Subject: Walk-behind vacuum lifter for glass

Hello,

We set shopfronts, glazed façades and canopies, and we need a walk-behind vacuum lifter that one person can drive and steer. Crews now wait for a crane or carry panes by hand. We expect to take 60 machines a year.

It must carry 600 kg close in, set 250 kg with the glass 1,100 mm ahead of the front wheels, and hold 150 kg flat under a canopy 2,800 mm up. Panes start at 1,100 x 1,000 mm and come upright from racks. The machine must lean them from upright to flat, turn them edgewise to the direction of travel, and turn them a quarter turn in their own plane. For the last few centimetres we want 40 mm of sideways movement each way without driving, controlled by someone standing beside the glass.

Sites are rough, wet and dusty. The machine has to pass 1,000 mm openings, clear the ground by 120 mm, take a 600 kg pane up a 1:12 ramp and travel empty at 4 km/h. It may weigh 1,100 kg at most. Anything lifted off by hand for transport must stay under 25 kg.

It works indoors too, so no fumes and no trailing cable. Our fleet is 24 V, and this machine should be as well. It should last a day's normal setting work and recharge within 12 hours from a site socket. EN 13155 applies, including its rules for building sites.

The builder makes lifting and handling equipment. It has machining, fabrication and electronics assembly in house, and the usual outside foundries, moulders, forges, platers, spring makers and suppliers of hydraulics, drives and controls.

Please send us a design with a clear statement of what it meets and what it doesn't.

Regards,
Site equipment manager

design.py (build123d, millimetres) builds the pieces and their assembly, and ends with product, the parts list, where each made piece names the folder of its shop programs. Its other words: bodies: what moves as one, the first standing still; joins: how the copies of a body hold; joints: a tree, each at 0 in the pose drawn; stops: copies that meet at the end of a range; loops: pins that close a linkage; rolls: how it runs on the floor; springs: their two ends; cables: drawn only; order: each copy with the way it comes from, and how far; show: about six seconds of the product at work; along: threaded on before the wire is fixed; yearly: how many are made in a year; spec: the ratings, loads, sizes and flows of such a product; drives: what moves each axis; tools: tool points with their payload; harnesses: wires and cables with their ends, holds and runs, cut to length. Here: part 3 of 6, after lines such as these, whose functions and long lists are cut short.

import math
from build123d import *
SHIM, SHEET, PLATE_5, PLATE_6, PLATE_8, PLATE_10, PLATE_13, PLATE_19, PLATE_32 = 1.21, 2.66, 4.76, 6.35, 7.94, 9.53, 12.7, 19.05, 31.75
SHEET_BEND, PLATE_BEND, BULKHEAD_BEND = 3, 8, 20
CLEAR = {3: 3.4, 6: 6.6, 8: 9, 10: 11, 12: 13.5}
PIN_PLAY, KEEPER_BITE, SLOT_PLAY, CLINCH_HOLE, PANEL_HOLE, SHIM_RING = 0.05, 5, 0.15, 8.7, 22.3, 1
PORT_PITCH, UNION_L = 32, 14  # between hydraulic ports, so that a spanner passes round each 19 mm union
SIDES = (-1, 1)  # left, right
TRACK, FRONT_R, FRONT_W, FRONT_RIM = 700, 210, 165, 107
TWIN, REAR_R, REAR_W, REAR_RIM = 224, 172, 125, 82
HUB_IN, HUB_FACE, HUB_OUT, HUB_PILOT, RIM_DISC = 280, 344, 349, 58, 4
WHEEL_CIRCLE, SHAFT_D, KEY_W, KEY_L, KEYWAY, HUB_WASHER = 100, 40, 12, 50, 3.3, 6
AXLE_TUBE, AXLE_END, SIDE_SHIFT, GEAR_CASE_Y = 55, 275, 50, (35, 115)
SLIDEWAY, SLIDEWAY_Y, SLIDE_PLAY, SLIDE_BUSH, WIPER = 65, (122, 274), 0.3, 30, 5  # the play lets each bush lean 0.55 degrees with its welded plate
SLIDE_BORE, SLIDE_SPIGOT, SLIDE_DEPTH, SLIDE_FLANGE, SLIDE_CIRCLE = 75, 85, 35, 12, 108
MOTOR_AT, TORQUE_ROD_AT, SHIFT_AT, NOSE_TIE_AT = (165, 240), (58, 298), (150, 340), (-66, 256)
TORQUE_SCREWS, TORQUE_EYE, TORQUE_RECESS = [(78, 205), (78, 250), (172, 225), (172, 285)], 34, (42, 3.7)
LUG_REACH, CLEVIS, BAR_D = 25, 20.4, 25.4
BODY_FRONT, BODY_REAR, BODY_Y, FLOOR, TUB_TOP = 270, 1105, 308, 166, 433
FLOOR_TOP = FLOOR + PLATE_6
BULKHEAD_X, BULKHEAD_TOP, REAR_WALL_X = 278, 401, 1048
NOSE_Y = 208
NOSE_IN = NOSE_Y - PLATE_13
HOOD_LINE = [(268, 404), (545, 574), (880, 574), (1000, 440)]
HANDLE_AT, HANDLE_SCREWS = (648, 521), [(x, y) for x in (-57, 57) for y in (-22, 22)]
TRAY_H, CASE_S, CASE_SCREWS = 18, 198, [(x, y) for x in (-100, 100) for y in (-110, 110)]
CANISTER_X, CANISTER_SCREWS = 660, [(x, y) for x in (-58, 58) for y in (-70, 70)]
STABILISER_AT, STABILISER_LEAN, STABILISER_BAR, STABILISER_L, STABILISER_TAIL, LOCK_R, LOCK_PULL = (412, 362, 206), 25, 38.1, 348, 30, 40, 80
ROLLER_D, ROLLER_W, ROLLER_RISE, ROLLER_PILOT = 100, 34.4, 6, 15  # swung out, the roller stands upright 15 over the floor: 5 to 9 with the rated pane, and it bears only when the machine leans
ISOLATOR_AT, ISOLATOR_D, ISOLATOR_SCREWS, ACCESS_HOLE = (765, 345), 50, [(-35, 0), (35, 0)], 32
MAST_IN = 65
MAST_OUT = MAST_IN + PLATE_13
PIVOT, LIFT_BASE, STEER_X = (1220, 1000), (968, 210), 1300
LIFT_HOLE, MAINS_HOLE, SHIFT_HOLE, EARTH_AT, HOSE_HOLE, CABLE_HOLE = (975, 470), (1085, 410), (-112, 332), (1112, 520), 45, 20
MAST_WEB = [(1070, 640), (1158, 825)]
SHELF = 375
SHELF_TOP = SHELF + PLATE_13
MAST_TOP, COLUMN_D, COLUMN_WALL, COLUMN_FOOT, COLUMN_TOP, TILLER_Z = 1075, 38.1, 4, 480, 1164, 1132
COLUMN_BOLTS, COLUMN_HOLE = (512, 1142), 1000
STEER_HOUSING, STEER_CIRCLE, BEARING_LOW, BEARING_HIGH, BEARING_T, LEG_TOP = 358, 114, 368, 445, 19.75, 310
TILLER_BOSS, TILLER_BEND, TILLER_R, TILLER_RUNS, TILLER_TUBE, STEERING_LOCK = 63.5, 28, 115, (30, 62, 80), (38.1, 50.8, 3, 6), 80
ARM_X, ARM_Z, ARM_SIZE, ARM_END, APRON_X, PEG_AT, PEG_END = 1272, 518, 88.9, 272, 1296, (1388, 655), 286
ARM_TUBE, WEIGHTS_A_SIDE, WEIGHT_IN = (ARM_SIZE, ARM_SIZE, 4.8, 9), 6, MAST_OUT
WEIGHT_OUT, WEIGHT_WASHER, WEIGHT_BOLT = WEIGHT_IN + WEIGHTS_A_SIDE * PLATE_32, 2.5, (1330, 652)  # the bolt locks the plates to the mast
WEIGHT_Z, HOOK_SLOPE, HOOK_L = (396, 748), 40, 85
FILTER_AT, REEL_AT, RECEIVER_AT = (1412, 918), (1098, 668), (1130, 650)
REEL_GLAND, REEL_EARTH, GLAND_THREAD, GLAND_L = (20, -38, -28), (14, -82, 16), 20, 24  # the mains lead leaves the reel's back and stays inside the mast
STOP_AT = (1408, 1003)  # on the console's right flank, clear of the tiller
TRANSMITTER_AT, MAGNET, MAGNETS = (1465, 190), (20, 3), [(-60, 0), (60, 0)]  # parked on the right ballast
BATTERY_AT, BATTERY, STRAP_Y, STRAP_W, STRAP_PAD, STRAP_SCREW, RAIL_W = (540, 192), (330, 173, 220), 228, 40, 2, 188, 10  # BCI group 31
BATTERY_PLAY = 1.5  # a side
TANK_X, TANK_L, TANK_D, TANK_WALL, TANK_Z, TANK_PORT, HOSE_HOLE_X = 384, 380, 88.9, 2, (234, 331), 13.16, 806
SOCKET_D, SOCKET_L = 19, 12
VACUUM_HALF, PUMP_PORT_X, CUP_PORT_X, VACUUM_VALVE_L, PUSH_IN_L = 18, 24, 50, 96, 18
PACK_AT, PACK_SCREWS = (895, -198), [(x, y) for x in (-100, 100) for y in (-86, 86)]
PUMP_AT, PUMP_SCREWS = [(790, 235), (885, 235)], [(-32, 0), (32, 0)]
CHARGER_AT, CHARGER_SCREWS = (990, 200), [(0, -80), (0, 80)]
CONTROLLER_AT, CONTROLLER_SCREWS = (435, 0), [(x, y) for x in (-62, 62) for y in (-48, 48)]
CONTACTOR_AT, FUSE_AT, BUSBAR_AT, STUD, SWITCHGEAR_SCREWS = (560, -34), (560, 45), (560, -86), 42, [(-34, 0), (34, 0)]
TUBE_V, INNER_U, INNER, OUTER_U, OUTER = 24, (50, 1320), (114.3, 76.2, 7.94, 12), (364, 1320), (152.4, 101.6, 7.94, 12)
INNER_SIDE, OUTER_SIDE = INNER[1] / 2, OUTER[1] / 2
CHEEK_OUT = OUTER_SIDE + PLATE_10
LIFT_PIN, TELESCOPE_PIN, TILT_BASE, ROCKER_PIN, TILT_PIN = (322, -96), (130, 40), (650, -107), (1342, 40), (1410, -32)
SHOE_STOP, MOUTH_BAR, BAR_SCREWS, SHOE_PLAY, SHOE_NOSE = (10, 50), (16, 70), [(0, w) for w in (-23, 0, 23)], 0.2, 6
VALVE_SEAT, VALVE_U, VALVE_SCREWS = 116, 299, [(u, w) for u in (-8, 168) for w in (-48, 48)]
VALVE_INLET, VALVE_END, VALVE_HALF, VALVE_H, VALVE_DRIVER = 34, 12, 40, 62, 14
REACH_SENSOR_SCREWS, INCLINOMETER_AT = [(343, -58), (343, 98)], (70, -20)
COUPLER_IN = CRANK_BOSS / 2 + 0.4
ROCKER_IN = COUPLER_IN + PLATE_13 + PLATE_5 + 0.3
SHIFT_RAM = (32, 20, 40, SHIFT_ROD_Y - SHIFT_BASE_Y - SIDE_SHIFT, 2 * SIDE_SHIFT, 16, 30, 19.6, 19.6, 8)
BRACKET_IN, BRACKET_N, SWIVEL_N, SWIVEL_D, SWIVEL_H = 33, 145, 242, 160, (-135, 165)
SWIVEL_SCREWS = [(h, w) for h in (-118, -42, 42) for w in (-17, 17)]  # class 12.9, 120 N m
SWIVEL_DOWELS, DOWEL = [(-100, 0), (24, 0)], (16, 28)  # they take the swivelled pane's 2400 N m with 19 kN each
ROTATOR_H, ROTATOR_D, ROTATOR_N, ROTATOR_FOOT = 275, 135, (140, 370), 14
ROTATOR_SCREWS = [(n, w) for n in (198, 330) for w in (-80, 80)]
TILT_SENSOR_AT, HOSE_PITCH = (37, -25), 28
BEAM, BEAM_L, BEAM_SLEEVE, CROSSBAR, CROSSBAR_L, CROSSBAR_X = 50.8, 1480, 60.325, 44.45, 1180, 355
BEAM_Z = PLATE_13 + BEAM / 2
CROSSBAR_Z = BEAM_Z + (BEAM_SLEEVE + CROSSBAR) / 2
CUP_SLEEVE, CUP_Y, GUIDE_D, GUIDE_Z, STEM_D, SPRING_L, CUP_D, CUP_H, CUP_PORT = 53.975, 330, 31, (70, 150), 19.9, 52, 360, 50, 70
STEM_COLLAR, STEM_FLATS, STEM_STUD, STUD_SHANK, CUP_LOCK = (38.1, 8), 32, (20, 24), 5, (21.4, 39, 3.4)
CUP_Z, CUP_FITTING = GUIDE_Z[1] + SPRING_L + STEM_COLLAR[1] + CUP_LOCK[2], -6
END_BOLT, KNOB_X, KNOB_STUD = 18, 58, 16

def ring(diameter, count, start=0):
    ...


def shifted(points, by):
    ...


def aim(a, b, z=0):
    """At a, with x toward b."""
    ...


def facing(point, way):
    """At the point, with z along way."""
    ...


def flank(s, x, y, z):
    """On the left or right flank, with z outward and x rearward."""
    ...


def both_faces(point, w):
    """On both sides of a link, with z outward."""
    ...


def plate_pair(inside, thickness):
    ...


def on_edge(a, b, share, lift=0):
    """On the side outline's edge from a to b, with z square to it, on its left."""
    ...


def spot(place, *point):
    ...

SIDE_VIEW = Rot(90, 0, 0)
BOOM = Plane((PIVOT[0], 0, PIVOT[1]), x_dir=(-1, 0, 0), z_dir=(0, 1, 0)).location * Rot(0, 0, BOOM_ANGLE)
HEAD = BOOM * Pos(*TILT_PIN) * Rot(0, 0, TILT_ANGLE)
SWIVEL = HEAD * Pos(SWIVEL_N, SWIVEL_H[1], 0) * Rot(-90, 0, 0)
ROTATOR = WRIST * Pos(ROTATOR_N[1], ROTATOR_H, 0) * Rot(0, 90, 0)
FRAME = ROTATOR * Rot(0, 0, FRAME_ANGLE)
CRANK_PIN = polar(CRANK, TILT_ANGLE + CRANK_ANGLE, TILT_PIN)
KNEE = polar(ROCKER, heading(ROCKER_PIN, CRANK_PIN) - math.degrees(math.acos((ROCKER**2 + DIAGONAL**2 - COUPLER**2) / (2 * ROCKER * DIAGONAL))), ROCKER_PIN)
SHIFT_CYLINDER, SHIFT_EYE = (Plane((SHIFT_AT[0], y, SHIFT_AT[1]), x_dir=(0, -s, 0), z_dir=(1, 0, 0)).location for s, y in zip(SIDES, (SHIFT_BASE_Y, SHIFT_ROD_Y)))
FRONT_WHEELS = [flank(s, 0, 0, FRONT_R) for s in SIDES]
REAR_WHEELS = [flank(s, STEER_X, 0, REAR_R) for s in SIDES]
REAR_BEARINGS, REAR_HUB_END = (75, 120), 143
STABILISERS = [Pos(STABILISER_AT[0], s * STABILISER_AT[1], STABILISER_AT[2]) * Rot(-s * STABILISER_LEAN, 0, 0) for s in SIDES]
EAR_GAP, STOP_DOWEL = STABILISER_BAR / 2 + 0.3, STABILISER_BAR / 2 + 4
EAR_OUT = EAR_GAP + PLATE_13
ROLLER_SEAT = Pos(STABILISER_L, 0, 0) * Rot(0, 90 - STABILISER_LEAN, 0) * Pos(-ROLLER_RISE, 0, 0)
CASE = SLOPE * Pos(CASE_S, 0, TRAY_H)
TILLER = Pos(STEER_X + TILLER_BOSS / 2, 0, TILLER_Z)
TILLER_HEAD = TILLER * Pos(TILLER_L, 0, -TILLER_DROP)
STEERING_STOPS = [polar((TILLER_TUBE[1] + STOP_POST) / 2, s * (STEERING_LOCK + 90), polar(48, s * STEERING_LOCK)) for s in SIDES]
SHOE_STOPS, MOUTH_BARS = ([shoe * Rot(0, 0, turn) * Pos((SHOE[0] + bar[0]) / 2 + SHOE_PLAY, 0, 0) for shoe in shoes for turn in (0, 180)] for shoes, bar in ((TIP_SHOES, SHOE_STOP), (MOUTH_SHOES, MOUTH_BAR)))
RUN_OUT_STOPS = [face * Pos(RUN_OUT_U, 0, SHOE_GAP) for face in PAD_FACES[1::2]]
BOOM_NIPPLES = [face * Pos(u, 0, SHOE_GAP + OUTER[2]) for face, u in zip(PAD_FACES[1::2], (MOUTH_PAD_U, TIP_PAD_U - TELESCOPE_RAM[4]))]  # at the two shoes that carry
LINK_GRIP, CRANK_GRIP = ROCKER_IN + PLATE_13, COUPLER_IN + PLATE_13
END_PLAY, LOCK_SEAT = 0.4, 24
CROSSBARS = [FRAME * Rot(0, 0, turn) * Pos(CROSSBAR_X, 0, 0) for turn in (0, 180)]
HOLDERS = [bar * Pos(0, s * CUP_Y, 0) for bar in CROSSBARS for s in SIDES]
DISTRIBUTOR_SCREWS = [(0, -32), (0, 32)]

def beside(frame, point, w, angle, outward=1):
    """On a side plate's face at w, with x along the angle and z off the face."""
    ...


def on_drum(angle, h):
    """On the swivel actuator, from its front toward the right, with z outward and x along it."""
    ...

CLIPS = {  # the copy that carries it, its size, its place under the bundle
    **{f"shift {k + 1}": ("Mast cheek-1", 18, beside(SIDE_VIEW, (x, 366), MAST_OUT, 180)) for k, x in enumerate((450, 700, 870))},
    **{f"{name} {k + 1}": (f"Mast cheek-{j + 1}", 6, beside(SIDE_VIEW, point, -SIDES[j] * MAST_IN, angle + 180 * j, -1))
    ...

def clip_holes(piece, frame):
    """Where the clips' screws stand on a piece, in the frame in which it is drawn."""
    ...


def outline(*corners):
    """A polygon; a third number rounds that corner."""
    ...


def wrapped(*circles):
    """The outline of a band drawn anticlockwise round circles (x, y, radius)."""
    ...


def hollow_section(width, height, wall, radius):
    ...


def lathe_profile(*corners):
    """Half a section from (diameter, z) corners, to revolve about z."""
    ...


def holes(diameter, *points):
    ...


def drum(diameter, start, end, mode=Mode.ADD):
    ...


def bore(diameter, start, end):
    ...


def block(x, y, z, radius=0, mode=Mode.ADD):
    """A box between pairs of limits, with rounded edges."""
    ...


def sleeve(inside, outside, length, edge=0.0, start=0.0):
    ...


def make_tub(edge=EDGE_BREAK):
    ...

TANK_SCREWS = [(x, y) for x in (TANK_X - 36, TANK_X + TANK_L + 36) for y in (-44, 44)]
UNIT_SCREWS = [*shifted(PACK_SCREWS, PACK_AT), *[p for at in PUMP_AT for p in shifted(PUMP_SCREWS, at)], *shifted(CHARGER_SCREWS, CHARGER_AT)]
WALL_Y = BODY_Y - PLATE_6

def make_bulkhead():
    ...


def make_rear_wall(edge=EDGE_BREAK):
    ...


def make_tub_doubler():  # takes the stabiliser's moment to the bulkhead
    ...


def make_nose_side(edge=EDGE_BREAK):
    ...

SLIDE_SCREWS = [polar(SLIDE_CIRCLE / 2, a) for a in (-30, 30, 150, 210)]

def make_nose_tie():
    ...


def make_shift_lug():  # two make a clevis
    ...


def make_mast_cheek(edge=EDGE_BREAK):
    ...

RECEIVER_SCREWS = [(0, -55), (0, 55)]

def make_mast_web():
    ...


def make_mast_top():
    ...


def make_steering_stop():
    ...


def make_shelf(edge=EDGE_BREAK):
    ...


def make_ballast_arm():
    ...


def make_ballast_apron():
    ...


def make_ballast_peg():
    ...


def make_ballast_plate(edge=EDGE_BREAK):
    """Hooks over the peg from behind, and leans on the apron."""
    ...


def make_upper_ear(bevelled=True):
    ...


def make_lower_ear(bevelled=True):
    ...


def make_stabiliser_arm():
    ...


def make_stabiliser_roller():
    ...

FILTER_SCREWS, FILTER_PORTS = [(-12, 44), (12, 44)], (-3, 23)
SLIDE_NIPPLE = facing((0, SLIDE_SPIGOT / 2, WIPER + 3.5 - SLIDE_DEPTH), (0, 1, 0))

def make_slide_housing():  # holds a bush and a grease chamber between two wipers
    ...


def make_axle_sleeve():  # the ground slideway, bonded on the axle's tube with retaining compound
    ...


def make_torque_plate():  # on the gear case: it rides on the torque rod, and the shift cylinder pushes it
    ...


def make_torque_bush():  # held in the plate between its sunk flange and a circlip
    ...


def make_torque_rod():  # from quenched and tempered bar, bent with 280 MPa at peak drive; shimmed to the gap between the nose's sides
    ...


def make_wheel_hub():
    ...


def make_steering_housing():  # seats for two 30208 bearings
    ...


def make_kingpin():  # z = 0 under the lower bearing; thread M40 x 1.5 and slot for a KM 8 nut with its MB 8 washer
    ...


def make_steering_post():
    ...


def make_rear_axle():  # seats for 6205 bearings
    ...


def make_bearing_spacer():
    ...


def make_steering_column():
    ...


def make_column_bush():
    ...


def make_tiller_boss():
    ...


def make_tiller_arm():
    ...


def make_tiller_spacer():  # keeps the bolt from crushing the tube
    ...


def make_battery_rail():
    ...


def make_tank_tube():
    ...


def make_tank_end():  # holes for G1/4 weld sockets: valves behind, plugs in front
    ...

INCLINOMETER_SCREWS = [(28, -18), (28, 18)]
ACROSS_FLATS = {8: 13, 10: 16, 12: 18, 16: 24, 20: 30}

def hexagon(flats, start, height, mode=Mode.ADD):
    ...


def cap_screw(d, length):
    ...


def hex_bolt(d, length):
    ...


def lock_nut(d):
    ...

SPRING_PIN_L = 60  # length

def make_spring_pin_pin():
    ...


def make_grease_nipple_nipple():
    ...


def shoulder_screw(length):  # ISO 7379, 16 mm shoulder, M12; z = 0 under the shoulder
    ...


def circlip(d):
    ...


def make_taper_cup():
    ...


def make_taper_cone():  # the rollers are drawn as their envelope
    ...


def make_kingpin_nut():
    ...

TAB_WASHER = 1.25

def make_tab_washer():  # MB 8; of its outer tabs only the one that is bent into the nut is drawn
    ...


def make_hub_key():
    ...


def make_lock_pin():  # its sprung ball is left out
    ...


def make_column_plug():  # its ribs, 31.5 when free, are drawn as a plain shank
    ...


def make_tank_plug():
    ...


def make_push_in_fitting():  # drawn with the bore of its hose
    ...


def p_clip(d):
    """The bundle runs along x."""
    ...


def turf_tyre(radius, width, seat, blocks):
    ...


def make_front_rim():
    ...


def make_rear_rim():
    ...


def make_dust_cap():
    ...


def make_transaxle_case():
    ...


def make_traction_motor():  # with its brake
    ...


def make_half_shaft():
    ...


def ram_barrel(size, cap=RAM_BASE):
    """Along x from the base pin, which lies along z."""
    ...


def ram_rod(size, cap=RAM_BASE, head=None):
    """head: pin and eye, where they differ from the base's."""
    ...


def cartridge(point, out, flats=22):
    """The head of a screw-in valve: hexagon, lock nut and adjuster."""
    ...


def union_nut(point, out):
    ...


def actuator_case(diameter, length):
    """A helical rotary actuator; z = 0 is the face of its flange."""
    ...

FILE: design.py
SWIVEL_L, ROTATOR_L = SWIVEL_H[1] - SWIVEL_H[0], ROTATOR_N[1] - ROTATOR_N[0]
SWIVEL_PAD = BRACKET_N + PLATE_13 - SWIVEL_N
SWIVEL_PORT, ROTATOR_PORT, HOLDING_SCREWS = on_drum(0, 55), Pos(-ROTATOR_D / 2, 0, -120) * Rot(0, -90, 0), [(-27, 0), (27, 0)]
ENCODER_SOCKETS = [on_drum(angle, h) * Pos(0, 0, 3) for angle, h in ((95, 10), (118, 70))]  # bus in and out


def port_pad(place):
    add(place * Pos(0, 0, -5) * Box(72, 56, 10, mode=Mode.PRIVATE))
    for point in HOLDING_SCREWS:
        bore(6, spot(place, *point), spot(place, *point, -13))


def make_swivel_case():
    with BuildPart() as case:
        revolve(actuator_case(SWIVEL_D, SWIVEL_L), Axis.Z)
        block((SWIVEL_PAD, -62), (-45, 45), (4 - SWIVEL_L, -105))
        for h, w in SWIVEL_SCREWS:
            bore(12, (SWIVEL_PAD, w, h - SWIVEL_H[1]), (SWIVEL_PAD + 21, w, h - SWIVEL_H[1]))
        with BuildSketch(Plane.YZ.offset(SWIVEL_PAD)):  # a hole and a slot for the dowels
            with Locations((0, SWIVEL_DOWELS[0][0] - SWIVEL_H[1])):
                Circle(DOWEL[0] / 2 + 0.015)
            with Locations((0, SWIVEL_DOWELS[1][0] - SWIVEL_H[1])):
                SlotOverall(DOWEL[0] + 2, DOWEL[0] + 0.03, rotation=90)
        extrude(amount=18, mode=Mode.SUBTRACT)
        port_pad(SWIVEL_PORT)
        for screw in clip_holes("Swivel", SWIVEL):  # seats of the hose clips
            add(screw * Pos(0, -9, -6) * Box(18, 34, 12, mode=Mode.PRIVATE))
            bore(6, spot(screw, 0, 0), spot(screw, 0, 0, -10))
        for socket in ENCODER_SOCKETS:
            drum(18, spot(socket, 0, 0, -6), spot(socket, 0, 0))
    return case.part


def make_holding_valve():
    with BuildPart() as valve:
        block((-36, 36), (-28, 28), (0, 30), 2)
        with Locations(*HOLDING_SCREWS):
            Hole(CLEAR[6] / 2)
    return valve.part


def make_rotator_case():
    sole = SWIVEL_H[1] + PLATE_19 - ROTATOR_H
    with BuildPart() as case:
        revolve(actuator_case(ROTATOR_D, ROTATOR_L), Axis.Z)
        for n, w in ROTATOR_SCREWS:
            s, z = math.copysign(1, w), n - ROTATOR_N[1]
            with BuildSketch(Plane.XY.offset(z)):
                Polygon((s * 50, sole), (s * 94, sole), (s * 94, sole + ROTATOR_FOOT), (s * 67, sole + ROTATOR_FOOT), (s * 58, -25), (s * 30, -50), align=None)
            extrude(amount=14, both=True)
            bore(CLEAR[12], (w, sole, z), (w, sole + ROTATOR_FOOT, z))
        port_pad(ROTATOR_PORT)
    return case.part


def footed(x, y, screws):
    """The 4 mm mounting plate of a bought unit."""
    block(x, y, (0, FOOT))
    for point in screws:
        bore(7, (*point, 0), (*point, FOOT))


FOOT = 4


VALVE_SECTIONS = [VALVE_INLET + (k + 0.5) * PORT_PITCH for k in range(4)]  # telescope, tilt, swivel, rotation
VALVE_PORTS = {name: [((x, y, (VALVE_H + s * PORT_PITCH) / 2), out) for s in SIDES] for name, x, y, out in (
    ("feed", 0, 28, (-1, 0, 0)), ("telescope", 0, -18, (-1, 0, 0)), ("tilt", VALVE_SECTIONS[1], VALVE_HALF, (0, 1, 0)),
    ("swivel", VALVE_SECTIONS[2], -VALVE_HALF, (0, -1, 0)), ("rotation", VALVE_SECTIONS[3], -VALVE_HALF, (0, -1, 0)))}


def make_boom_valve():
    across, last = (-VALVE_HALF, VALVE_HALF), VALVE_SECTIONS[-1] + PORT_PITCH / 2
    with BuildPart() as valve:
        for x in sorted({x for x, _ in VALVE_SCREWS}):
            footed((x - 10, x + 10), (-56, 56), [p for p in VALVE_SCREWS if p[0] == x])
        block((0, VALVE_INLET), across, (0, VALVE_H), 1.5)
        add(cartridge((VALVE_INLET / 2, 0, VALVE_H), (0, 0, 1)))  # port relief
        for x in VALVE_SECTIONS:
            block((x - PORT_PITCH / 2, x + PORT_PITCH / 2), across, (0, VALVE_H), 1.5)
            for y in (-20, 20):  # solenoids, each with a pin to work it by hand
                drum(30, (x, y, VALVE_H - 2), (x, y, VALVE_H + 26))
                drum(8, (x, y, VALVE_H + 26), (x, y, VALVE_H + 30))
        block((last, last + VALVE_END), across, (0, VALVE_H), 1.5)
        with BuildSketch(Plane.YZ.offset(last + VALVE_END)), Locations((-26, 18), (26, 18), (0, 48)):  # nuts of the tie rods
            RegularPolygon(ACROSS_FLATS[8] / 2, 6, major_radius=False)
        extrude(amount=7)
        for y in (-VALVE_HALF - VALVE_DRIVER, VALVE_HALF - 2):  # two CAN drivers, each with two M12 sockets
            block((4, 62), (y, y + VALVE_DRIVER + 2), (5, VALVE_H - 4), 2)
        add([union_nut(*port) for pair in VALVE_PORTS.values() for port in pair])
    return valve.part


MANIFOLD_SCREWS, PACK_MOTOR_AT, PACK_MOTOR_SCREWS = [(-112, 46), (-10, -60), (138, -16), (138, 64)], (-61, -7), [(-50, -50), (50, 50)]


def make_oil_tank():  # with pump and oil
    with BuildPart() as tank:
        footed((-120, 120), (-94, 94), PACK_SCREWS)
        block((-130, 140), (-76, 76), (1, 140), 8)
        for point in MANIFOLD_SCREWS:
            bore(6, (*point, 140), (*point, 124))
        drum(36, (30, -50, 139), (30, -50, 165))  # filler and breather
    return tank.part


def make_pack_manifold():
    with BuildPart() as manifold:
        block((-122, 0), (-70, 56), (140, 172), 2)
        block((-2, 148), (-26, 76), (140, 172), 2)
        block((10, 106), (0, 56), (170, 215), 2)
        for x in (34, 78):  # solenoids of lift and side shift, each with a pin to work it by hand
            drum(34, (x, -45, 194), (x, 1, 194))
            drum(8, (x, -50, 194), (x, -45, 194))
        block((104, 148), (-72, -22), (140, 172), 2)  # hand pump on the lift's line; its knob is reached behind the hood
        for diameter, low, high in ((30, 172, 200), (12, 200, 232), (38, 232, 248)):
            drum(diameter, (128, -52, low), (128, -52, high))
        for point in MANIFOLD_SCREWS:
            bore(CLEAR[6], (*point, 140), (*point, 172))
        for point in shifted(PACK_MOTOR_SCREWS, PACK_MOTOR_AT):
            bore(6, (*point, 172), (*point, 157))
    return manifold.part


def make_pack_motor():
    with BuildPart() as motor:
        revolve(lathe_profile((0, 0), (114, 0), (114, 150), (118, 150), (118, 172, 8), (0, 172)), Axis.Z)
        block((-95, -50), (-25, 25), (70, 125), 4)  # start relay
        with BuildSketch():
            SlotCenterPoint((0, 0), PACK_MOTOR_SCREWS[1], 20)
            holes(CLEAR[6], *PACK_MOTOR_SCREWS)
        extrude(amount=8)
    return motor.part


# Vacuum

def make_cup_plate():  # the counterbore takes the stem's plain shank
    stud, depth = STEM_STUD[0], STEM_STUD[1] + 4
    with BuildPart() as plate:
        revolve(lathe_profile((stud + 0.4, 0), (48, 0), (48, 10), (84, 12), (84, 24), (CUP_D - 70, 26), (CUP_D - 66, 20), (CUP_D - 46, 20, 3), (CUP_D - 46, 34), (0, 34), (0, depth), (stud, depth),
                              (stud, STUD_SHANK + 1), (stud + 0.4, STUD_SHANK + 1)), Axis.Z)
        rib = extrude(Plane.XZ * outline((40, 13), (132, 20), (132, 28), (40, 28)), 3, both=True, mode=Mode.PRIVATE)
        with PolarLocations(0, 6, 30):
            add(rib)
        with BuildSketch(Plane.XY.offset(16)), PolarLocations(132, 6, 30):  # bosses and heads of the seal's screws
            Circle(11)
        extrude(amount=12)
        with BuildSketch(Plane.XY.offset(16)), PolarLocations(132, 6, 30):
            RegularPolygon(ACROSS_FLATS[8] / 2, 6, major_radius=False)
        extrude(amount=-5.3)
        drum(19, (CUP_PORT, 0, 12), (CUP_PORT, 0, 28))  # G1/4 hose port with its fitting
        with BuildSketch(Plane.XY.offset(12)), Locations((CUP_PORT, 0)):
            RegularPolygon(8, 6, major_radius=False)
        extrude(amount=-7)
        drum(13, (CUP_PORT, 0, CUP_FITTING), (CUP_PORT, 0, 12))
        bore(6, (CUP_PORT, 0, CUP_FITTING), (CUP_PORT, 0, 34))
    return plate.part


def make_cup_seal():
    with BuildPart() as seal:
        revolve(lathe_profile((0, 34), (CUP_D - 40, 34), (CUP_D, CUP_H - 4), (CUP_D, CUP_H), (CUP_D - 12, CUP_H), (CUP_D - 60, 40), (0, 40)), Axis.Z)
        with Locations((0, 0, 40)), PolarLocations(80, 6, 30):
            Box(120, 4, 3, mode=Mode.SUBTRACT)  # air channels
        bore(6, (CUP_PORT, 0, 34), (CUP_PORT, 0, 40))
    return seal.part


def make_vacuum_pump():
    with BuildPart() as pump:
        footed((-40, 40), (-45, 45), PUMP_SCREWS)
        block((-25, 25), (-55, -5), (2, 72), 4)
        drum(50, (0, -6, 32), (0, 56, 32))
        block((-30, 30), (-62, -8), (70, 92), 5)  # diaphragm head
    return pump.part


VACUUM_PORTS = [flank(s, x, VACUUM_HALF, 0) for s, x in ((1, PUMP_PORT_X), (1, CUP_PORT_X), (-1, CUP_PORT_X))]  # G1/4: the pump's, and both ends of the cups' gallery, for hose and alarm switch


def make_vacuum_valve():
    with BuildPart() as valve:
        drum(TANK_PORT, (-SOCKET_L, 0, 0), (0, 0, 0))
        drum(20, (0, 0, 0), (12, 0, 0))
        block((10, 64), (-VACUUM_HALF, VACUUM_HALF), (-20, 20), 2)
        drum(32, (63, 0, 0), (VACUUM_VALVE_L, 0, 0))  # coil
        for place in VACUUM_PORTS:
            bore(TANK_PORT, spot(place, 0, 0), spot(place, 0, 0, -SOCKET_L))
    return valve.part


def make_alarm_switch():
    with BuildPart() as switch:
        revolve(lathe_profile((0, -9), (TANK_PORT, -9), (TANK_PORT, 0), (18, 0), (18, 8), (20, 8), (20, 34, 2), (0, 34)), Axis.Z)
        hexagon(19, 0, 8)
    return switch.part


def make_distributor():
    with BuildPart() as distributor:
        block((-20, 20), (-39, 39), (0, 28), 1.5)
        with Locations(*DISTRIBUTOR_SCREWS):
            Hole(CLEAR[6] / 2)
    return distributor.part


COUPLING_L, OUTLETS = 36, (27, 9, -9, -27)


def make_hose_coupling():
    with BuildPart() as coupling:
        revolve(lathe_profile((5, 0), (12, 0), (12, 10), (16, 10), (16, 26, 1), (11, 26), (11, COUPLING_L), (5, COUPLING_L)), Axis.Z)
        hexagon(14, 0, 6)
    return coupling.part


def make_filter_head():  # its screws pass over its two G1/4 ports
    with BuildPart() as head:
        block((-21, 21), (-20, 20), (-16, 52), 2)
        for x, z in FILTER_SCREWS:
            bore(CLEAR[6], (x, -20, z), (x, 20, z))
        for z in FILTER_PORTS:
            bore(5, (-21, 0, z), (SOCKET_L - 21, 0, z))  # drawn with the bore of their fittings
        drum(12, (20, 0, FILTER_PORTS[1]), (42, 0, FILTER_PORTS[1]))
        drum(40, (42, 0, FILTER_PORTS[1]), (64, 0, FILTER_PORTS[1]))  # gauge
    return head.part


def make_filter_bowl():
    with BuildPart() as bowl:
        revolve(lathe_profile((0, -94), (10, -94), (10, -82), (38, -82, 10), (38, -16), (32, -16), (32, -79, 7), (0, -79)), Axis.Z)
    return bowl.part


# Electrics

POSTS = [(-125, 55), (125, 55)]


def make_battery():
    x, y, z = BATTERY[0] / 2, BATTERY[1] / 2, BATTERY[2]
    with BuildPart() as battery:
        block((-x, x), (-y, y), (0, z), 4)
        for post in POSTS:
            drum(20, (*post, z), (*post, z + 8))
        bore(8, (*POSTS[0], z + 8), (*POSTS[0], z - 6))
    return battery.part


TERMINAL_STUD = (0, 44, 29)


def make_terminal_fuse():  # on the plus post; its screw lies sunk in the insulating body
    with BuildPart() as holder:
        block((-17, 17), (-14, 60), (0, 22), 3)
        drum(16, (*TERMINAL_STUD[:2], 20), TERMINAL_STUD)
        bore(CLEAR[8], (0, 0, 0), (0, 0, FOOT))
        bore(15, (0, 0, FOOT), (0, 0, 22))
    return holder.part


def make_strap_pad():  # as squeezed
    end, top = BATTERY[0] / 2, BATTERY[2]
    with BuildPart() as pad:
        with BuildSketch(Plane.XZ):
            add(outline((-end - BATTERY_PLAY, 30), (end + BATTERY_PLAY, 30), (end + BATTERY_PLAY, top + STRAP_PAD, SHEET_BEND), (-end - BATTERY_PLAY, top + STRAP_PAD, SHEET_BEND)))
            RectangleRounded(2 * end, 2 * top, SHEET_BEND, mode=Mode.SUBTRACT)
        extrude(amount=STRAP_W / 2, both=True)
    return pad.part


def make_rail_pad():  # as squeezed
    with BuildPart() as pad:
        block((-120, 120), (-BATTERY_PLAY / 2, BATTERY_PLAY / 2), (0.5, 9.5))
    return pad.part


CHARGER_GLANDS = [(-15, y, 164) for y in (-30, 0, 40)]  # battery, inhibit and mains leads, all under the hood


def make_charger():
    with BuildPart() as charger:
        footed((-35, 35), (-90, 90), CHARGER_SCREWS)
        block((-35, 35), (-68, 68), (1, 150), 4)
        with Locations((-35, 0, 80)), GridLocations(0, 14, 1, 8):
            Box(14, 7, 120, mode=Mode.SUBTRACT)
        for x, y, z in CHARGER_GLANDS:
            drum(17, (x, y, 149), (x, y, z))
    return charger.part


def make_traction_controller():
    with BuildPart() as controller:
        footed((-70, 70), (-56, 56), CONTROLLER_SCREWS)
        block((-54, 54), (-56, 56), (1, 34), 3)
        for x, y in ((-42, -14), (-42, 14), (34, -44), (42, -20), (42, 44)):
            drum(16, (x, y, 33), (x, y, STUD))
    return controller.part


def make_contactor():
    with BuildPart() as contactor:
        footed((-41, 41), (-18, 18), SWITCHGEAR_SCREWS)
        block((-26, 26), (-22, 22), (1, 35), 3)
        for x, y in ((17, 0), (-15, -11), (-15, 11)):
            drum(16, (x, y, 33), (x, y, STUD))
    return contactor.part


def make_main_fuse():
    with BuildPart() as fuse:
        footed((-41, 41), (-14, 14), SWITCHGEAR_SCREWS)
        block((-27, 27), (-14, 14), (1, 35), 2)
        for s in SIDES:
            drum(16, (s * 17, 0, 33), (s * 17, 0, STUD))
    return fuse.part


def make_busbar():
    with BuildPart() as busbar:
        footed((-41, 41), (-11, 11), SWITCHGEAR_SCREWS)
        block((-28, 28), (-10, 10), (1, 10), 1)
        for x in (-19, 0, 19):
            drum(15, (x, 0, 9), (x, 0, 16))
    return busbar.part


RECEIVER_GLAND = (-17, 60, 20)


def make_radio_receiver():
    with BuildPart() as receiver:
        footed((-20, 20), (-64, 64), RECEIVER_SCREWS)
        block((-28, 28), (-46, 46), (0, 36), 4)
        drum(15, (RECEIVER_GLAND[0], 44, RECEIVER_GLAND[2]), RECEIVER_GLAND)
    return receiver.part


def make_radio_transmitter():
    with BuildPart() as transmitter:
        block((-105, 105), (-40, 40), (0, 40), 9)
        block((-58, 96), (-31, 31), (34, 50), 4, Mode.SUBTRACT)
        with Locations((19, 0, 36)), GridLocations(21, 30, 7, 2):  # six axes both ways, suction and release
            Cylinder(7, 4)
        for point in MAGNETS:
            bore(MAGNET[0] + 0.1, (*point, 0), (*point, MAGNET[1]))
    return transmitter.part


def make_transmitter_stop():
    with BuildPart() as button:
        revolve(lathe_profile((0, 0), (16, 0), (16, 4), (28, 4), (28, 11, 4), (0, 11)), Axis.Z)
    return button.part


ISOLATOR_STUDS = [(x, 0, -50) for x in (-13, 13)]


def make_battery_isolator():
    with BuildPart() as isolator:
        footed((-44, 44), (-30, 30), ISOLATOR_SCREWS)
        drum(ISOLATOR_D, (0, 0, 0), (0, 0, -42))
        drum(26, (0, 0, 0), (0, 0, 22))
        for x, y, z in ISOLATOR_STUDS:
            drum(16, (x, y, -40), (x, y, z))
        bore(12, (0, 0, 22), (0, 0, 6))
        bore(3.2, (-10, 0, 10), (10, 0, 10))
    return isolator.part


def make_isolator_key():  # turned on, its cross pin sits in the bayonet's notch
    with BuildPart() as key:
        drum(11.8, (0, 0, 7), (0, 0, 22))
        drum(3, (-9, 0, 10), (9, 0, 10))
        drum(16, (0, 0, 22), (0, 0, 36))
        block((-5, 5), (-14, 40), (30, 50), 3)
    return key.part

def make_inclinometer():
    with BuildPart() as sensor:
        footed((18, 80), (-27, 27), INCLINOMETER_SCREWS)
        block((36, 84), (-27, 27), (0, 13), 3)
    return sensor.part


def make_reach_sensor():
    with BuildPart() as sensor:
        block((330, 356), (-68, 108), (-FOOT, 0))
        for point in REACH_SENSOR_SCREWS:
            bore(7, (*point, 0), (*point, -FOOT))
        block((332, 354), (-40, 80), (-16, -2))
        block((330, 405), (-42, 82), (-48, -14), 5)
    return sensor.part


def panel_device(*front):
    """A 22 mm device: its front as (diameter, z) corners."""
    with BuildPart() as device:
        revolve(lathe_profile((0, -44), (20, -44), (20, -13), (22, -13), (22, 0), (29.5, 0), *front), Axis.Z)
    return device.part


def make_panel_nut():
    with BuildPart() as nut:
        hexagon(27, -SHEET - 6, 6)
        Hole(22 / 2)
    return nut.part


def make_cable_reel():
    with BuildPart() as reel:
        revolve(lathe_profile((CLEAR[8], 0), (60, 0), (60, 4), (146, 4, 10), (146, 54, 14), (96, 58), (90, 64), (18, 64), (18, 10), (CLEAR[8], 10)), Axis.Z)
        drum(22, (*REEL_GLAND[:2], 5), REEL_GLAND)  # glands of its closed terminal room: mains lead and earth lead
        drum(12, (REEL_EARTH[0], -66, REEL_EARTH[2]), REEL_EARTH)
    return reel.part


def make_mains_plug():  # CEE 7/7, only what stands out of the reel
    with BuildPart() as plug:
        revolve(lathe_profile((0, 0), (39.5, 0), (39.5, 16), (24, 26, 3), (0, 26)), Axis.Z)
    return plug.part


def make_tiller_housing():
    rows = [(-45, 62, 48, 0), (5, 64, 52, 0), (70, 96, 78, 0), (150, 112, 74, 6), (265, 112, 52, 14)]  # x, width, height, middle
    with BuildPart() as housing:
        for x, width, height, middle in rows:
            with BuildSketch(Plane.YZ.offset(x)), Locations((0, middle)):
                RectangleRounded(width, height, height / 5)
        loft(ruled=True)
        extrude(Plane.XZ * outline((62, -20), (72, -44, 10), (196, -66, 10), (214, -84, 3), (224, -78, 3), (206, -52, 8), (206, -10)), 38, both=True)  # lower shell with its finger guard
        block((-45, 0), (-25.6, 25.6), (-19.25, 19.25), mode=Mode.SUBTRACT)
        for s in SIDES:
            drum(24, (-22, s * 26, 0), (-22, s * 32.5, 0))
        bore(10.2, (-22, -40, 0), (-22, 40, 0))
    return housing.part


def make_tiller_grips():
    with BuildPart() as grips:
        with BuildLine():
            FilletPolyline((60, -25, 8), (60, -95, 0), (150, -185, -40), (262, -165, -30), (262, 165, -30), (150, 185, -40), (60, 95, 0), (60, 25, 8), radius=35)
        with BuildSketch(Plane((60, -25, 8), z_dir=(0, -70, -8))):
            Circle(15)
        sweep()
        block((250, 312), (-50, 50), (-40, 18), 14)  # belly button
        add(make_tiller_housing(), mode=Mode.SUBTRACT)
    return grips.part


def make_throttle():
    with BuildPart() as wing:
        extrude(wrapped((-26, -8, 13), (24, -4, 13), (0, 10, 20)), 36)
        fillet(wing.edges().group_by(Axis.Z)[-1], 5)
        bore(22, (0, 2, 30), (0, 2, 36))
    return wing.part


# Fittings on the hood

def make_hood_handle():
    with BuildPart() as handle:
        with BuildSketch():
            RectangleRounded(134, 66, 6)
            holes(CLEAR[6], *HANDLE_SCREWS)
        extrude(amount=FOOT)
        block((-47, 47), (-25, 25), (-24, FOOT), 4)
        block((-44, 44), (-22, 22), (-21, 12), 4, Mode.SUBTRACT)
    return handle.part


def make_case_base():
    with BuildPart() as base:
        with BuildSketch():
            RectangleRounded(316, 300, 24)
        extrude(amount=22)
        with BuildSketch(Plane.XY.offset(FOOT)):
            RectangleRounded(308, 292, 20)
        extrude(amount=22, mode=Mode.SUBTRACT)
        with Locations((0, 0, 13)), GridLocations(150, 304, 2, 2):
            Box(50, 10, 18)  # catches and hinges
            with GridLocations(62, 0, 2, 1):
                Box(4, 12, 18)  # ribs that guard them
        with Locations(*CASE_SCREWS):
            Hole(3.5)
    return base.part


def make_case_lid():
    with BuildPart() as lid:
        with BuildSketch():
            RectangleRounded(322, 306, 27)
        extrude(amount=24)
        fillet(lid.edges().group_by(Axis.Z)[-1], 10)
        with BuildSketch():
            RectangleRounded(308, 292, 20)
        extrude(amount=18, mode=Mode.SUBTRACT)
        with BuildSketch(Plane.XY.offset(24)), Locations((0, -60)):
            RectangleRounded(190, 60, 8)  # label recess
        extrude(amount=-2, mode=Mode.SUBTRACT)
        extrude(Plane.XY.offset(24) * hollow_section(292, 276, 8, 18), 2)  # stacking rim
        with Locations((0, 0, 7)), GridLocations(150, 308, 2, 2):
            Box(50, 6, 14)
            with GridLocations(62, 0, 2, 1):
                Box(4, 8, 14)
    return lid.part


def make_canister():
    with BuildPart() as canister:
        revolve(Pos(0, 0, 68) * outline((0, 150), (45, 150, 10), (45, -85), (53, -88), (53, -112), (49, -114), (49, -152, 6), (34, -152), (32, -148), (0, -148), (0, -144), (42, -144), (42, 146), (0, 146)), Axis((0, 0, 68), (0, 1, 0)))
        with BuildSketch(Plane.XZ.offset(116)), Locations((0, 68)), PolarLocations(49, 16):  # grip ribs of the cap
            Rectangle(5, 5)
        extrude(amount=28)
        for y in sorted({p[1] for p in CANISTER_SCREWS}):
            footed((-68, 68), (y - 12, y + 12), [p for p in CANISTER_SCREWS if p[1] == y])
            block((-14, 14), (y - 10, y + 10), (1, 25.8))
    return canister.part


def each(piece, places):
    return [place * piece for place in places]


def at(points, z, *frames):
    return [frame * Pos(*point, z) for frame in frames or [Location()] for point in points]


def within(frames, places):
    return [frame * place for frame in frames for place in places]


def in_boom(places, z=0):
    return [BOOM * place * Pos(0, 0, z) for place in places]


def clips(d):
    return each(p_clip(d), [place for _, size, place in CLIPS.values() if size == d])


FLIP = Rot(180, 0, 0)
VACUUM_VALVES = [Pos(TANK_X + TANK_L + PLATE_5, 0, z) for z in TANK_Z]
PUMP_FITTINGS = within(VACUUM_VALVES, VACUUM_PORTS[:1])
CUP_FITTINGS, ALARM_SWITCHES = ([valve * place for valve, place in zip(VACUUM_VALVES, ports)] for ports in (VACUUM_PORTS[1:], VACUUM_PORTS[:0:-1]))
TANK_PLUGS = [facing((TANK_X - PLATE_5, 0, z), (-1, 0, 0)) for z in TANK_Z]
STEERING = Pos(STEER_X, 0, 0)
ROCKERS = within([BOOM * aim(ROCKER_PIN, KNEE)], plate_pair(ROCKER_IN, PLATE_13))
COUPLERS = within([BOOM * aim(KNEE, CRANK_PIN)], plate_pair(COUPLER_IN, PLATE_13))
SWIVEL_VALVE, ROTATOR_VALVE = SWIVEL * SWIVEL_PORT, ROTATOR * ROTATOR_PORT
INCLINOMETER, TILT_SENSOR = BOOM * both_faces(INCLINOMETER_AT, OUTER_SIDE)[0], HEAD * Pos(*TILT_SENSOR_AT, BRACKET_IN + PLATE_13)
HANDLES = [flank(s, HANDLE_AT[0], BODY_Y + SHEET, HANDLE_AT[1]) for s in SIDES]
BATTERIES = [Pos(BATTERY_AT[0], s * BATTERY_AT[1], FLOOR_TOP) * Rot(0, 0, 90 + 90 * s) for s in SIDES]
TERMINAL, MAINS_GLAND = BATTERIES[1] * Pos(*POSTS[0], BATTERY[2] + 8) * Rot(0, 0, 180), flank(-1, MAINS_HOLE[0], -MAST_IN, MAINS_HOLE[1])
FILTERS = [Pos(FILTER_AT[0], s * (MAST_OUT + SHEET + 20), FILTER_AT[1]) for s in SIDES]
REEL, RECEIVER = flank(-1, REEL_AT[0], MAST_OUT, REEL_AT[1]), flank(1, RECEIVER_AT[0], MAST_OUT, RECEIVER_AT[1])
PACK, CANISTER, EARTH = Pos(*PACK_AT, FLOOR_TOP), Pos(CANISTER_X, 0, HOOD_LINE[1][1]), flank(-1, EARTH_AT[0], MAST_OUT, EARTH_AT[1])
FILTER_SEATS = [flank(s, x, MAST_OUT + SHEET, z) for s in SIDES for x, z in shifted(FILTER_SCREWS, FILTER_AT)]
FITTING_SEATS = at(HANDLE_SCREWS, 0, *HANDLES) + at(CASE_SCREWS, 0, CASE) + at(CANISTER_SCREWS, 0, CANISTER)
PAD_SCREWS = at(BAR_SCREWS, OUTER[2], *within([BOOM], MOUTH_BARS + RUN_OUT_STOPS))
PIN_PLATES = [beside(BOOM, TILT_BASE, s * CHEEK_OUT, 90) for s in SIDES]
SLIDES = [wheel * Pos(0, 0, NOSE_Y) * Rot(0, 0, turn) for wheel, turn in zip(FRONT_WHEELS, (0, 180))]
TORQUE_PLATE_Y, CLEVIS_PINS = GEAR_CASE_Y[1] + PLATE_13, within([SHIFT_CYLINDER, SHIFT_EYE], [Pos(0, 0, 40 - CLEVIS / 2 - PLATE_10)])
STOP, ISOLATOR, TRANSMITTER = flank(1, STOP_AT[0], MAST_OUT + SHEET, STOP_AT[1]), flank(1, ISOLATOR_AT[0], BODY_Y, ISOLATOR_AT[1]), Pos(*TRANSMITTER_AT, WEIGHT_Z[1])
TAPER_BEARINGS = [STEERING * Pos(0, 0, BEARING_LOW + BEARING_T) * FLIP, STEERING * Pos(0, 0, BEARING_HIGH)]
TILLER_BOLTS = [(Pos(STEER_X, 0, COLUMN_BOLTS[1]) * SIDE_VIEW, TILLER_BOSS / 2), (TILLER_HEAD * Pos(-22, 0, 0) * SIDE_VIEW, 32.5)]
END_BOLTS = [*[(FRAME * Pos(s * (BEAM_L / 2 - END_BOLT), 0, BEAM_Z) * SIDE_VIEW, BEAM / 2) for s in SIDES], *[(bar * Pos(0, s * (CROSSBAR_L / 2 - END_BOLT), CROSSBAR_Z), CROSSBAR / 2) for bar in CROSSBARS for s in SIDES]]
KNOBS = within(CROSSBARS, [facing((KNOB_X, BEAM / 2, BEAM_Z), (0, 1, 0))]) + within(HOLDERS, [Pos(0, 0, CROSSBAR_Z - CROSSBAR / 2) * FLIP])
SHIMMED = [(TELESCOPE_PIN, OUTER_SIDE), (ROCKER_PIN, LINK_GRIP)]
CLIPPED = [*[(point, grip + SHIM_RING) for point, grip in SHIMMED], (KNEE, LINK_GRIP), (CRANK_PIN, CRANK_GRIP)]

if __name__ == "__main__":
    assembly = Compound(children=[
        Location() * make_tub(),  # Tub-1
        Pos(BULKHEAD_X, 0, 0) * make_bulkhead(),  # Bulkhead-1
        Plane.YZ.offset(REAR_WALL_X).location * make_rear_wall(),  # Rear wall-1
        *each(make_tub_doubler(), within([SIDE_VIEW], plate_pair(WALL_Y - PLATE_13, PLATE_13)[::-1])),  # Tub doubler
        *each(make_nose_side(), within([SIDE_VIEW], plate_pair(NOSE_IN, PLATE_13)[::-1])),  # Nose side
        SIDE_VIEW * Pos(*NOSE_TIE_AT) * make_nose_tie(),  # Nose tie-1
        *each(make_shift_lug(), within([SHIFT_CYLINDER, SHIFT_EYE], plate_pair(CLEVIS / 2, PLATE_10))),  # Shift lug
        *each(make_mast_cheek(), within([SIDE_VIEW], plate_pair(MAST_IN, PLATE_13)[::-1])),  # Mast cheek
        on_edge(*MAST_WEB, 0, -PLATE_6) * make_mast_web(),  # Mast web-1
        STEERING * Pos(0, 0, MAST_TOP) * make_mast_top(),  # Mast top-1
        STEERING * Pos(0, 0, SHELF) * make_shelf(),  # Shelf-1
        *each(make_ballast_arm(), [flank(s, ARM_X + ARM_SIZE / 2, MAST_OUT, ARM_Z + ARM_SIZE / 2) for s in SIDES]),  # Ballast arm
        *each(make_ballast_apron(), at([(-ARM_END, SHELF_TOP), (MAST_OUT, SHELF_TOP)], APRON_X - PLATE_6, Plane.YZ.location)),  # Ballast apron
        SIDE_VIEW * Pos(*PEG_AT) * make_ballast_peg(),  # Ballast peg-1
        *each(make_ballast_plate(), [SIDE_VIEW * plate_pair(WEIGHT_IN + k * PLATE_32, PLATE_32)[side] for side in (1, 0) for k in range(WEIGHTS_A_SIDE)]),  # Ballast plate
        *each(sleeve(13, 24, WEIGHT_WASHER), [flank(s, WEIGHT_BOLT[0], WEIGHT_OUT, WEIGHT_BOLT[1]) for s in SIDES]),  # Ballast washer
        *each(hex_bolt(12, 220), [flank(s, WEIGHT_BOLT[0], WEIGHT_OUT + WEIGHT_WASHER, WEIGHT_BOLT[1]) for s in SIDES]),  # Ballast bolt
        *each(make_upper_ear(), [frame * Pos(0, 0, EAR_GAP + PLATE_13 / 2) * Rot(turn, 0, 0) for frame, turn in zip(STABILISERS, (0, 180))]),  # Upper ear
        *each(make_lower_ear(), [frame * Pos(0, 0, -EAR_GAP - PLATE_13 / 2) * Rot(turn, 0, 0) for frame, turn in zip(STABILISERS, (0, 180))]),  # Lower ear
        *each(make_spring_pin_pin(), [frame * Pos(STOP_DOWEL, -s * STOP_DOWEL, SPRING_PIN_L / 2) for frame, s in zip(STABILISERS, SIDES)]),  # Stabiliser stop
        *each(make_stabiliser_arm(), STABILISERS),  # Stabiliser arm
        *each(hex_bolt(16, 90), within(STABILISERS, [Pos(0, 0, EAR_OUT)])),  # Stabiliser bolt
        *each(lock_nut(16), within(STABILISERS, [FLIP * Pos(0, 0, EAR_OUT)])),  # Stabiliser nut
        *each(make_lock_pin(), within(STABILISERS, [Pos(LOCK_R, 0, EAR_OUT)])),  # Lock pin
        *each(make_stabiliser_roller(), within(STABILISERS, [ROLLER_SEAT * Pos(0, 0, 0.3)])),  # Stabiliser roller
        *each(shoulder_screw(50), within(STABILISERS, [ROLLER_SEAT * Pos(0, 0, -ROLLER_PILOT)])),  # Roller screw
        Location() * make_transaxle_case(),  # Transaxle case-1
        Pos(MOTOR_AT[0], GEAR_CASE_Y[0], MOTOR_AT[1]) * SIDE_VIEW * make_traction_motor(),  # Traction motor-1
        *each(make_half_shaft(), FRONT_WHEELS),  # Half shaft
        *each(make_axle_sleeve(), within(FRONT_WHEELS, [Pos(0, 0, SLIDEWAY_Y[0])])),  # Axle sleeve
        *each(make_slide_housing(), SLIDES),  # Slide housing
        *each(sleeve(SLIDEWAY, SLIDE_BORE, SLIDE_BUSH, 0.5), within(SLIDES, [Pos(0, 0, SLIDE_FLANGE - WIPER - SLIDE_BUSH)])),  # Slide bush
        *each(sleeve(SLIDEWAY - SLIDE_PLAY, SLIDE_BORE, WIPER, 0.5), within(SLIDES, [Pos(0, 0, -SLIDE_DEPTH), Pos(0, 0, SLIDE_FLANGE - WIPER)])),  # Slide wiper
        *each(make_grease_nipple_nipple(), within(SLIDES, [SLIDE_NIPPLE]) + in_boom(BOOM_NIPPLES)),  # Grease nipple
        *each(cap_screw(10, 25), at(SLIDE_SCREWS, NOSE_Y + SLIDE_FLANGE, *FRONT_WHEELS)),  # Slide screw
        SIDE_VIEW * Pos(0, 0, -TORQUE_PLATE_Y) * make_torque_plate(),  # Torque plate-1
        *each(cap_screw(10, 30), [flank(1, x, TORQUE_PLATE_Y, z) for x, z in TORQUE_SCREWS]),  # Torque plate screw
        flank(1, TORQUE_ROD_AT[0], TORQUE_PLATE_Y, TORQUE_ROD_AT[1]) * make_torque_bush(),  # Torque bush-1
        flank(1, TORQUE_ROD_AT[0], TORQUE_PLATE_Y + END_PLAY, TORQUE_ROD_AT[1]) * circlip(TORQUE_EYE),  # Bush circlip-1
        SIDE_VIEW * Pos(*TORQUE_ROD_AT) * make_torque_rod(),  # Torque rod-1
        *each(sleeve(13, 24, SHIM_RING), [flank(s, TORQUE_ROD_AT[0], NOSE_IN - SHIM_RING, TORQUE_ROD_AT[1]) for s in SIDES]),  # Torque rod shim
        *each(cap_screw(12, 30), [flank(s, TORQUE_ROD_AT[0], NOSE_Y, TORQUE_ROD_AT[1]) for s in SIDES]),  # Torque rod screw
        SHIFT_CYLINDER * ram_barrel(SHIFT_RAM),  # Shift cylinder barrel-1
        SHIFT_CYLINDER * Pos(SIDE_SHIFT, 0, 0) * ram_rod(SHIFT_RAM),  # Shift cylinder rod-1
        *each(shoulder_screw(40), within(CLEVIS_PINS, [FLIP])),  # Shift screw
        *each(lock_nut(12), CLEVIS_PINS),  # Shift nut
        *each(make_hub_key(), within(FRONT_WHEELS, [Pos(0, 0, (HUB_IN + HUB_OUT) / 2)])),  # Hub key
        *each(make_wheel_hub(), within(FRONT_WHEELS, [Pos(0, 0, HUB_IN)])),  # Wheel hub
        *each(sleeve(21, 50, HUB_WASHER), within(FRONT_WHEELS, [Pos(0, 0, HUB_OUT)])),  # Hub washer
        *each(lock_nut(20), within(FRONT_WHEELS, [Pos(0, 0, HUB_OUT + HUB_WASHER)])),  # Hub nut
        *each(make_front_rim(), within(FRONT_WHEELS, [Pos(0, 0, TRACK / 2)])),  # Front rim
        *each(turf_tyre(FRONT_R, FRONT_W, FRONT_RIM, 56), within(FRONT_WHEELS, [Pos(0, 0, TRACK / 2)])),  # Front tyre
        *each(hex_bolt(12, 20), at(ring(WHEEL_CIRCLE, 5), HUB_FACE + RIM_DISC, *FRONT_WHEELS)),  # Wheel bolt
        STEERING * Pos(0, 0, STEER_HOUSING) * make_steering_housing(),  # Steering housing-1
        *each(cap_screw(8, 30), at(ring(STEER_CIRCLE, 6), -STEER_HOUSING, STEERING * FLIP)),  # Steering screw
        *each(make_taper_cup(), TAPER_BEARINGS),  # Taper bearing outer ring
        *each(make_taper_cone(), TAPER_BEARINGS),  # Taper bearing inner ring
        STEERING * Pos(0, 0, STEER_HOUSING + 1) * sleeve(50, 80, 8, 0.5),  # Lower seal-1
        STEERING * Pos(0, 0, COLUMN_FOOT + 3) * sleeve(COLUMN_D, 80, 8, 0.5),  # Upper seal-1
        STEERING * Pos(0, 0, BEARING_LOW) * make_kingpin(),  # Kingpin-1
        STEERING * Pos(0, 0, BEARING_HIGH + BEARING_T) * make_tab_washer(),  # Tab washer-1
        STEERING * Pos(0, 0, BEARING_HIGH + BEARING_T + TAB_WASHER) * make_kingpin_nut(),  # Kingpin nut-1
        STEERING * Pos(0, 0, REAR_R) * make_steering_post(),  # Steering post-1
        REAR_WHEELS[0] * make_rear_axle(),  # Rear axle-1
        *each(make_rear_rim(), within(REAR_WHEELS, [Pos(0, 0, TWIN / 2)])),  # Rear rim
        *each(turf_tyre(REAR_R, REAR_W, REAR_RIM, 48), within(REAR_WHEELS, [Pos(0, 0, TWIN / 2)])),  # Rear tyre
        *each(sleeve(25, 33.6, 15), within(REAR_WHEELS, [Pos(0, 0, y) for y in REAR_BEARINGS])),  # Wheel bearing inner ring
        *each(sleeve(34.1, 52, 15), within(REAR_WHEELS, [Pos(0, 0, y) for y in REAR_BEARINGS])),  # Wheel bearing outer ring
        *each(make_bearing_spacer(), within(REAR_WHEELS, [Pos(0, 0, REAR_BEARINGS[0] + 15)])),  # Bearing spacer
        *each(sleeve(13, 32, 4), within(REAR_WHEELS, [Pos(0, 0, REAR_BEARINGS[1] + 15)])),  # Axle washer
        *each(hex_bolt(12, 25), within(REAR_WHEELS, [Pos(0, 0, REAR_BEARINGS[1] + 19)])),  # Axle bolt
        *each(make_dust_cap(), within(REAR_WHEELS, [Pos(0, 0, REAR_HUB_END)])),  # Dust cap
        STEERING * Pos(0, 0, COLUMN_FOOT) * make_steering_column(),  # Steering column-1
        STEERING * Pos(0, 0, MAST_TOP + PLATE_13) * make_column_bush(),  # Column bush-1
        *each(make_steering_stop(), at(STEERING_STOPS, MAST_TOP + PLATE_13, STEERING)),  # Steering stop
        STEERING * facing((COLUMN_D / 2, 0, COLUMN_BOLTS[0]), (1, 0, 0)) * cap_screw(10, 55),  # Column bolt-1
        STEERING * facing((-COLUMN_D / 2, 0, COLUMN_BOLTS[0]), (-1, 0, 0)) * lock_nut(10),  # Column nut-1
        STEERING * Pos(0, 0, TILLER_Z) * make_tiller_boss(),  # Tiller boss-1
        STEERING * Pos(0, 0, COLUMN_TOP) * make_column_plug(),  # Column plug-1
        TILLER * make_tiller_arm(),  # Tiller arm-1
        TILLER_BOLTS[1][0] * Pos(0, 0, TILLER_TUBE[2] - TILLER_TUBE[1] / 2) * make_tiller_spacer(),  # Tiller spacer-1
        TILLER_HEAD * make_tiller_housing(),  # Tiller head-1
        TILLER_HEAD * make_tiller_grips(),  # Tiller grips-1
        *each(make_throttle(), [TILLER_HEAD * Pos(225, 0, 16) * Rot(90, turn, 0) * Pos(0, 0, 56) for turn in (0, 180)]),  # Throttle
        *each(cap_screw(10, 80), [place * Pos(0, 0, half) for place, half in TILLER_BOLTS]),  # Tiller bolt
        *each(lock_nut(10), [place * FLIP * Pos(0, 0, half) for place, half in TILLER_BOLTS]),  # Tiller nut
        *each(make_tank_tube(), [facing((TANK_X, 0, z), (1, 0, 0)) for z in TANK_Z]),  # Tank tube
        *each(make_tank_end(), [Pos(TANK_X, 0, FLOOR_TOP) * Rot(0, 0, 180), Pos(TANK_X + TANK_L, 0, FLOOR_TOP)]),  # Tank end
        *each(sleeve(TANK_PORT, SOCKET_D, SOCKET_L, start=-SOCKET_L), TANK_PLUGS + within(VACUUM_VALVES, [Rot(0, 90, 0)])),  # Tank socket
        *each(make_tank_plug(), TANK_PLUGS),  # Tank plug
        *each(make_vacuum_valve(), VACUUM_VALVES),  # Vacuum valve
        *each(make_push_in_fitting(), PUMP_FITTINGS + CUP_FITTINGS),  # Push-in fitting
        *each(make_alarm_switch(), ALARM_SWITCHES),  # Vacuum alarm switch
        *each(cap_screw(6, 10), at(TANK_SCREWS, FLOOR_TOP + PLATE_5)),  # Tank screw
        *each(make_vacuum_pump(), at(PUMP_AT, FLOOR_TOP)),  # Vacuum pump
        PACK * make_oil_tank(),  # Oil tank-1
        PACK * make_pack_manifold(),  # Power pack manifold-1
        PACK * Pos(*PACK_MOTOR_AT, 172) * make_pack_motor(),  # Power pack motor-1
        *each(cap_screw(6, 45), at(MANIFOLD_SCREWS, 172, PACK)),  # Manifold screw
        *each(cap_screw(6, 20), at(shifted(PACK_MOTOR_SCREWS, PACK_MOTOR_AT), 180, PACK)),  # Pack motor screw
        Pos(*CHARGER_AT, FLOOR_TOP) * make_charger(),  # Charger-1
        *each(cap_screw(6, 10), at(UNIT_SCREWS, FLOOR_TOP + FOOT)),  # Unit screw
        *each(make_battery_rail(), at([(0, s * ((BATTERY[1] + RAIL_W) / 2 + BATTERY_PLAY)) for s in SIDES], 0, *BATTERIES)),  # Battery rail
        *each(make_battery(), BATTERIES),  # Battery
        TERMINAL * make_terminal_fuse(),  # Terminal fuse-1
        TERMINAL * Pos(0, 0, FOOT) * cap_screw(8, 16),  # Terminal screw-1
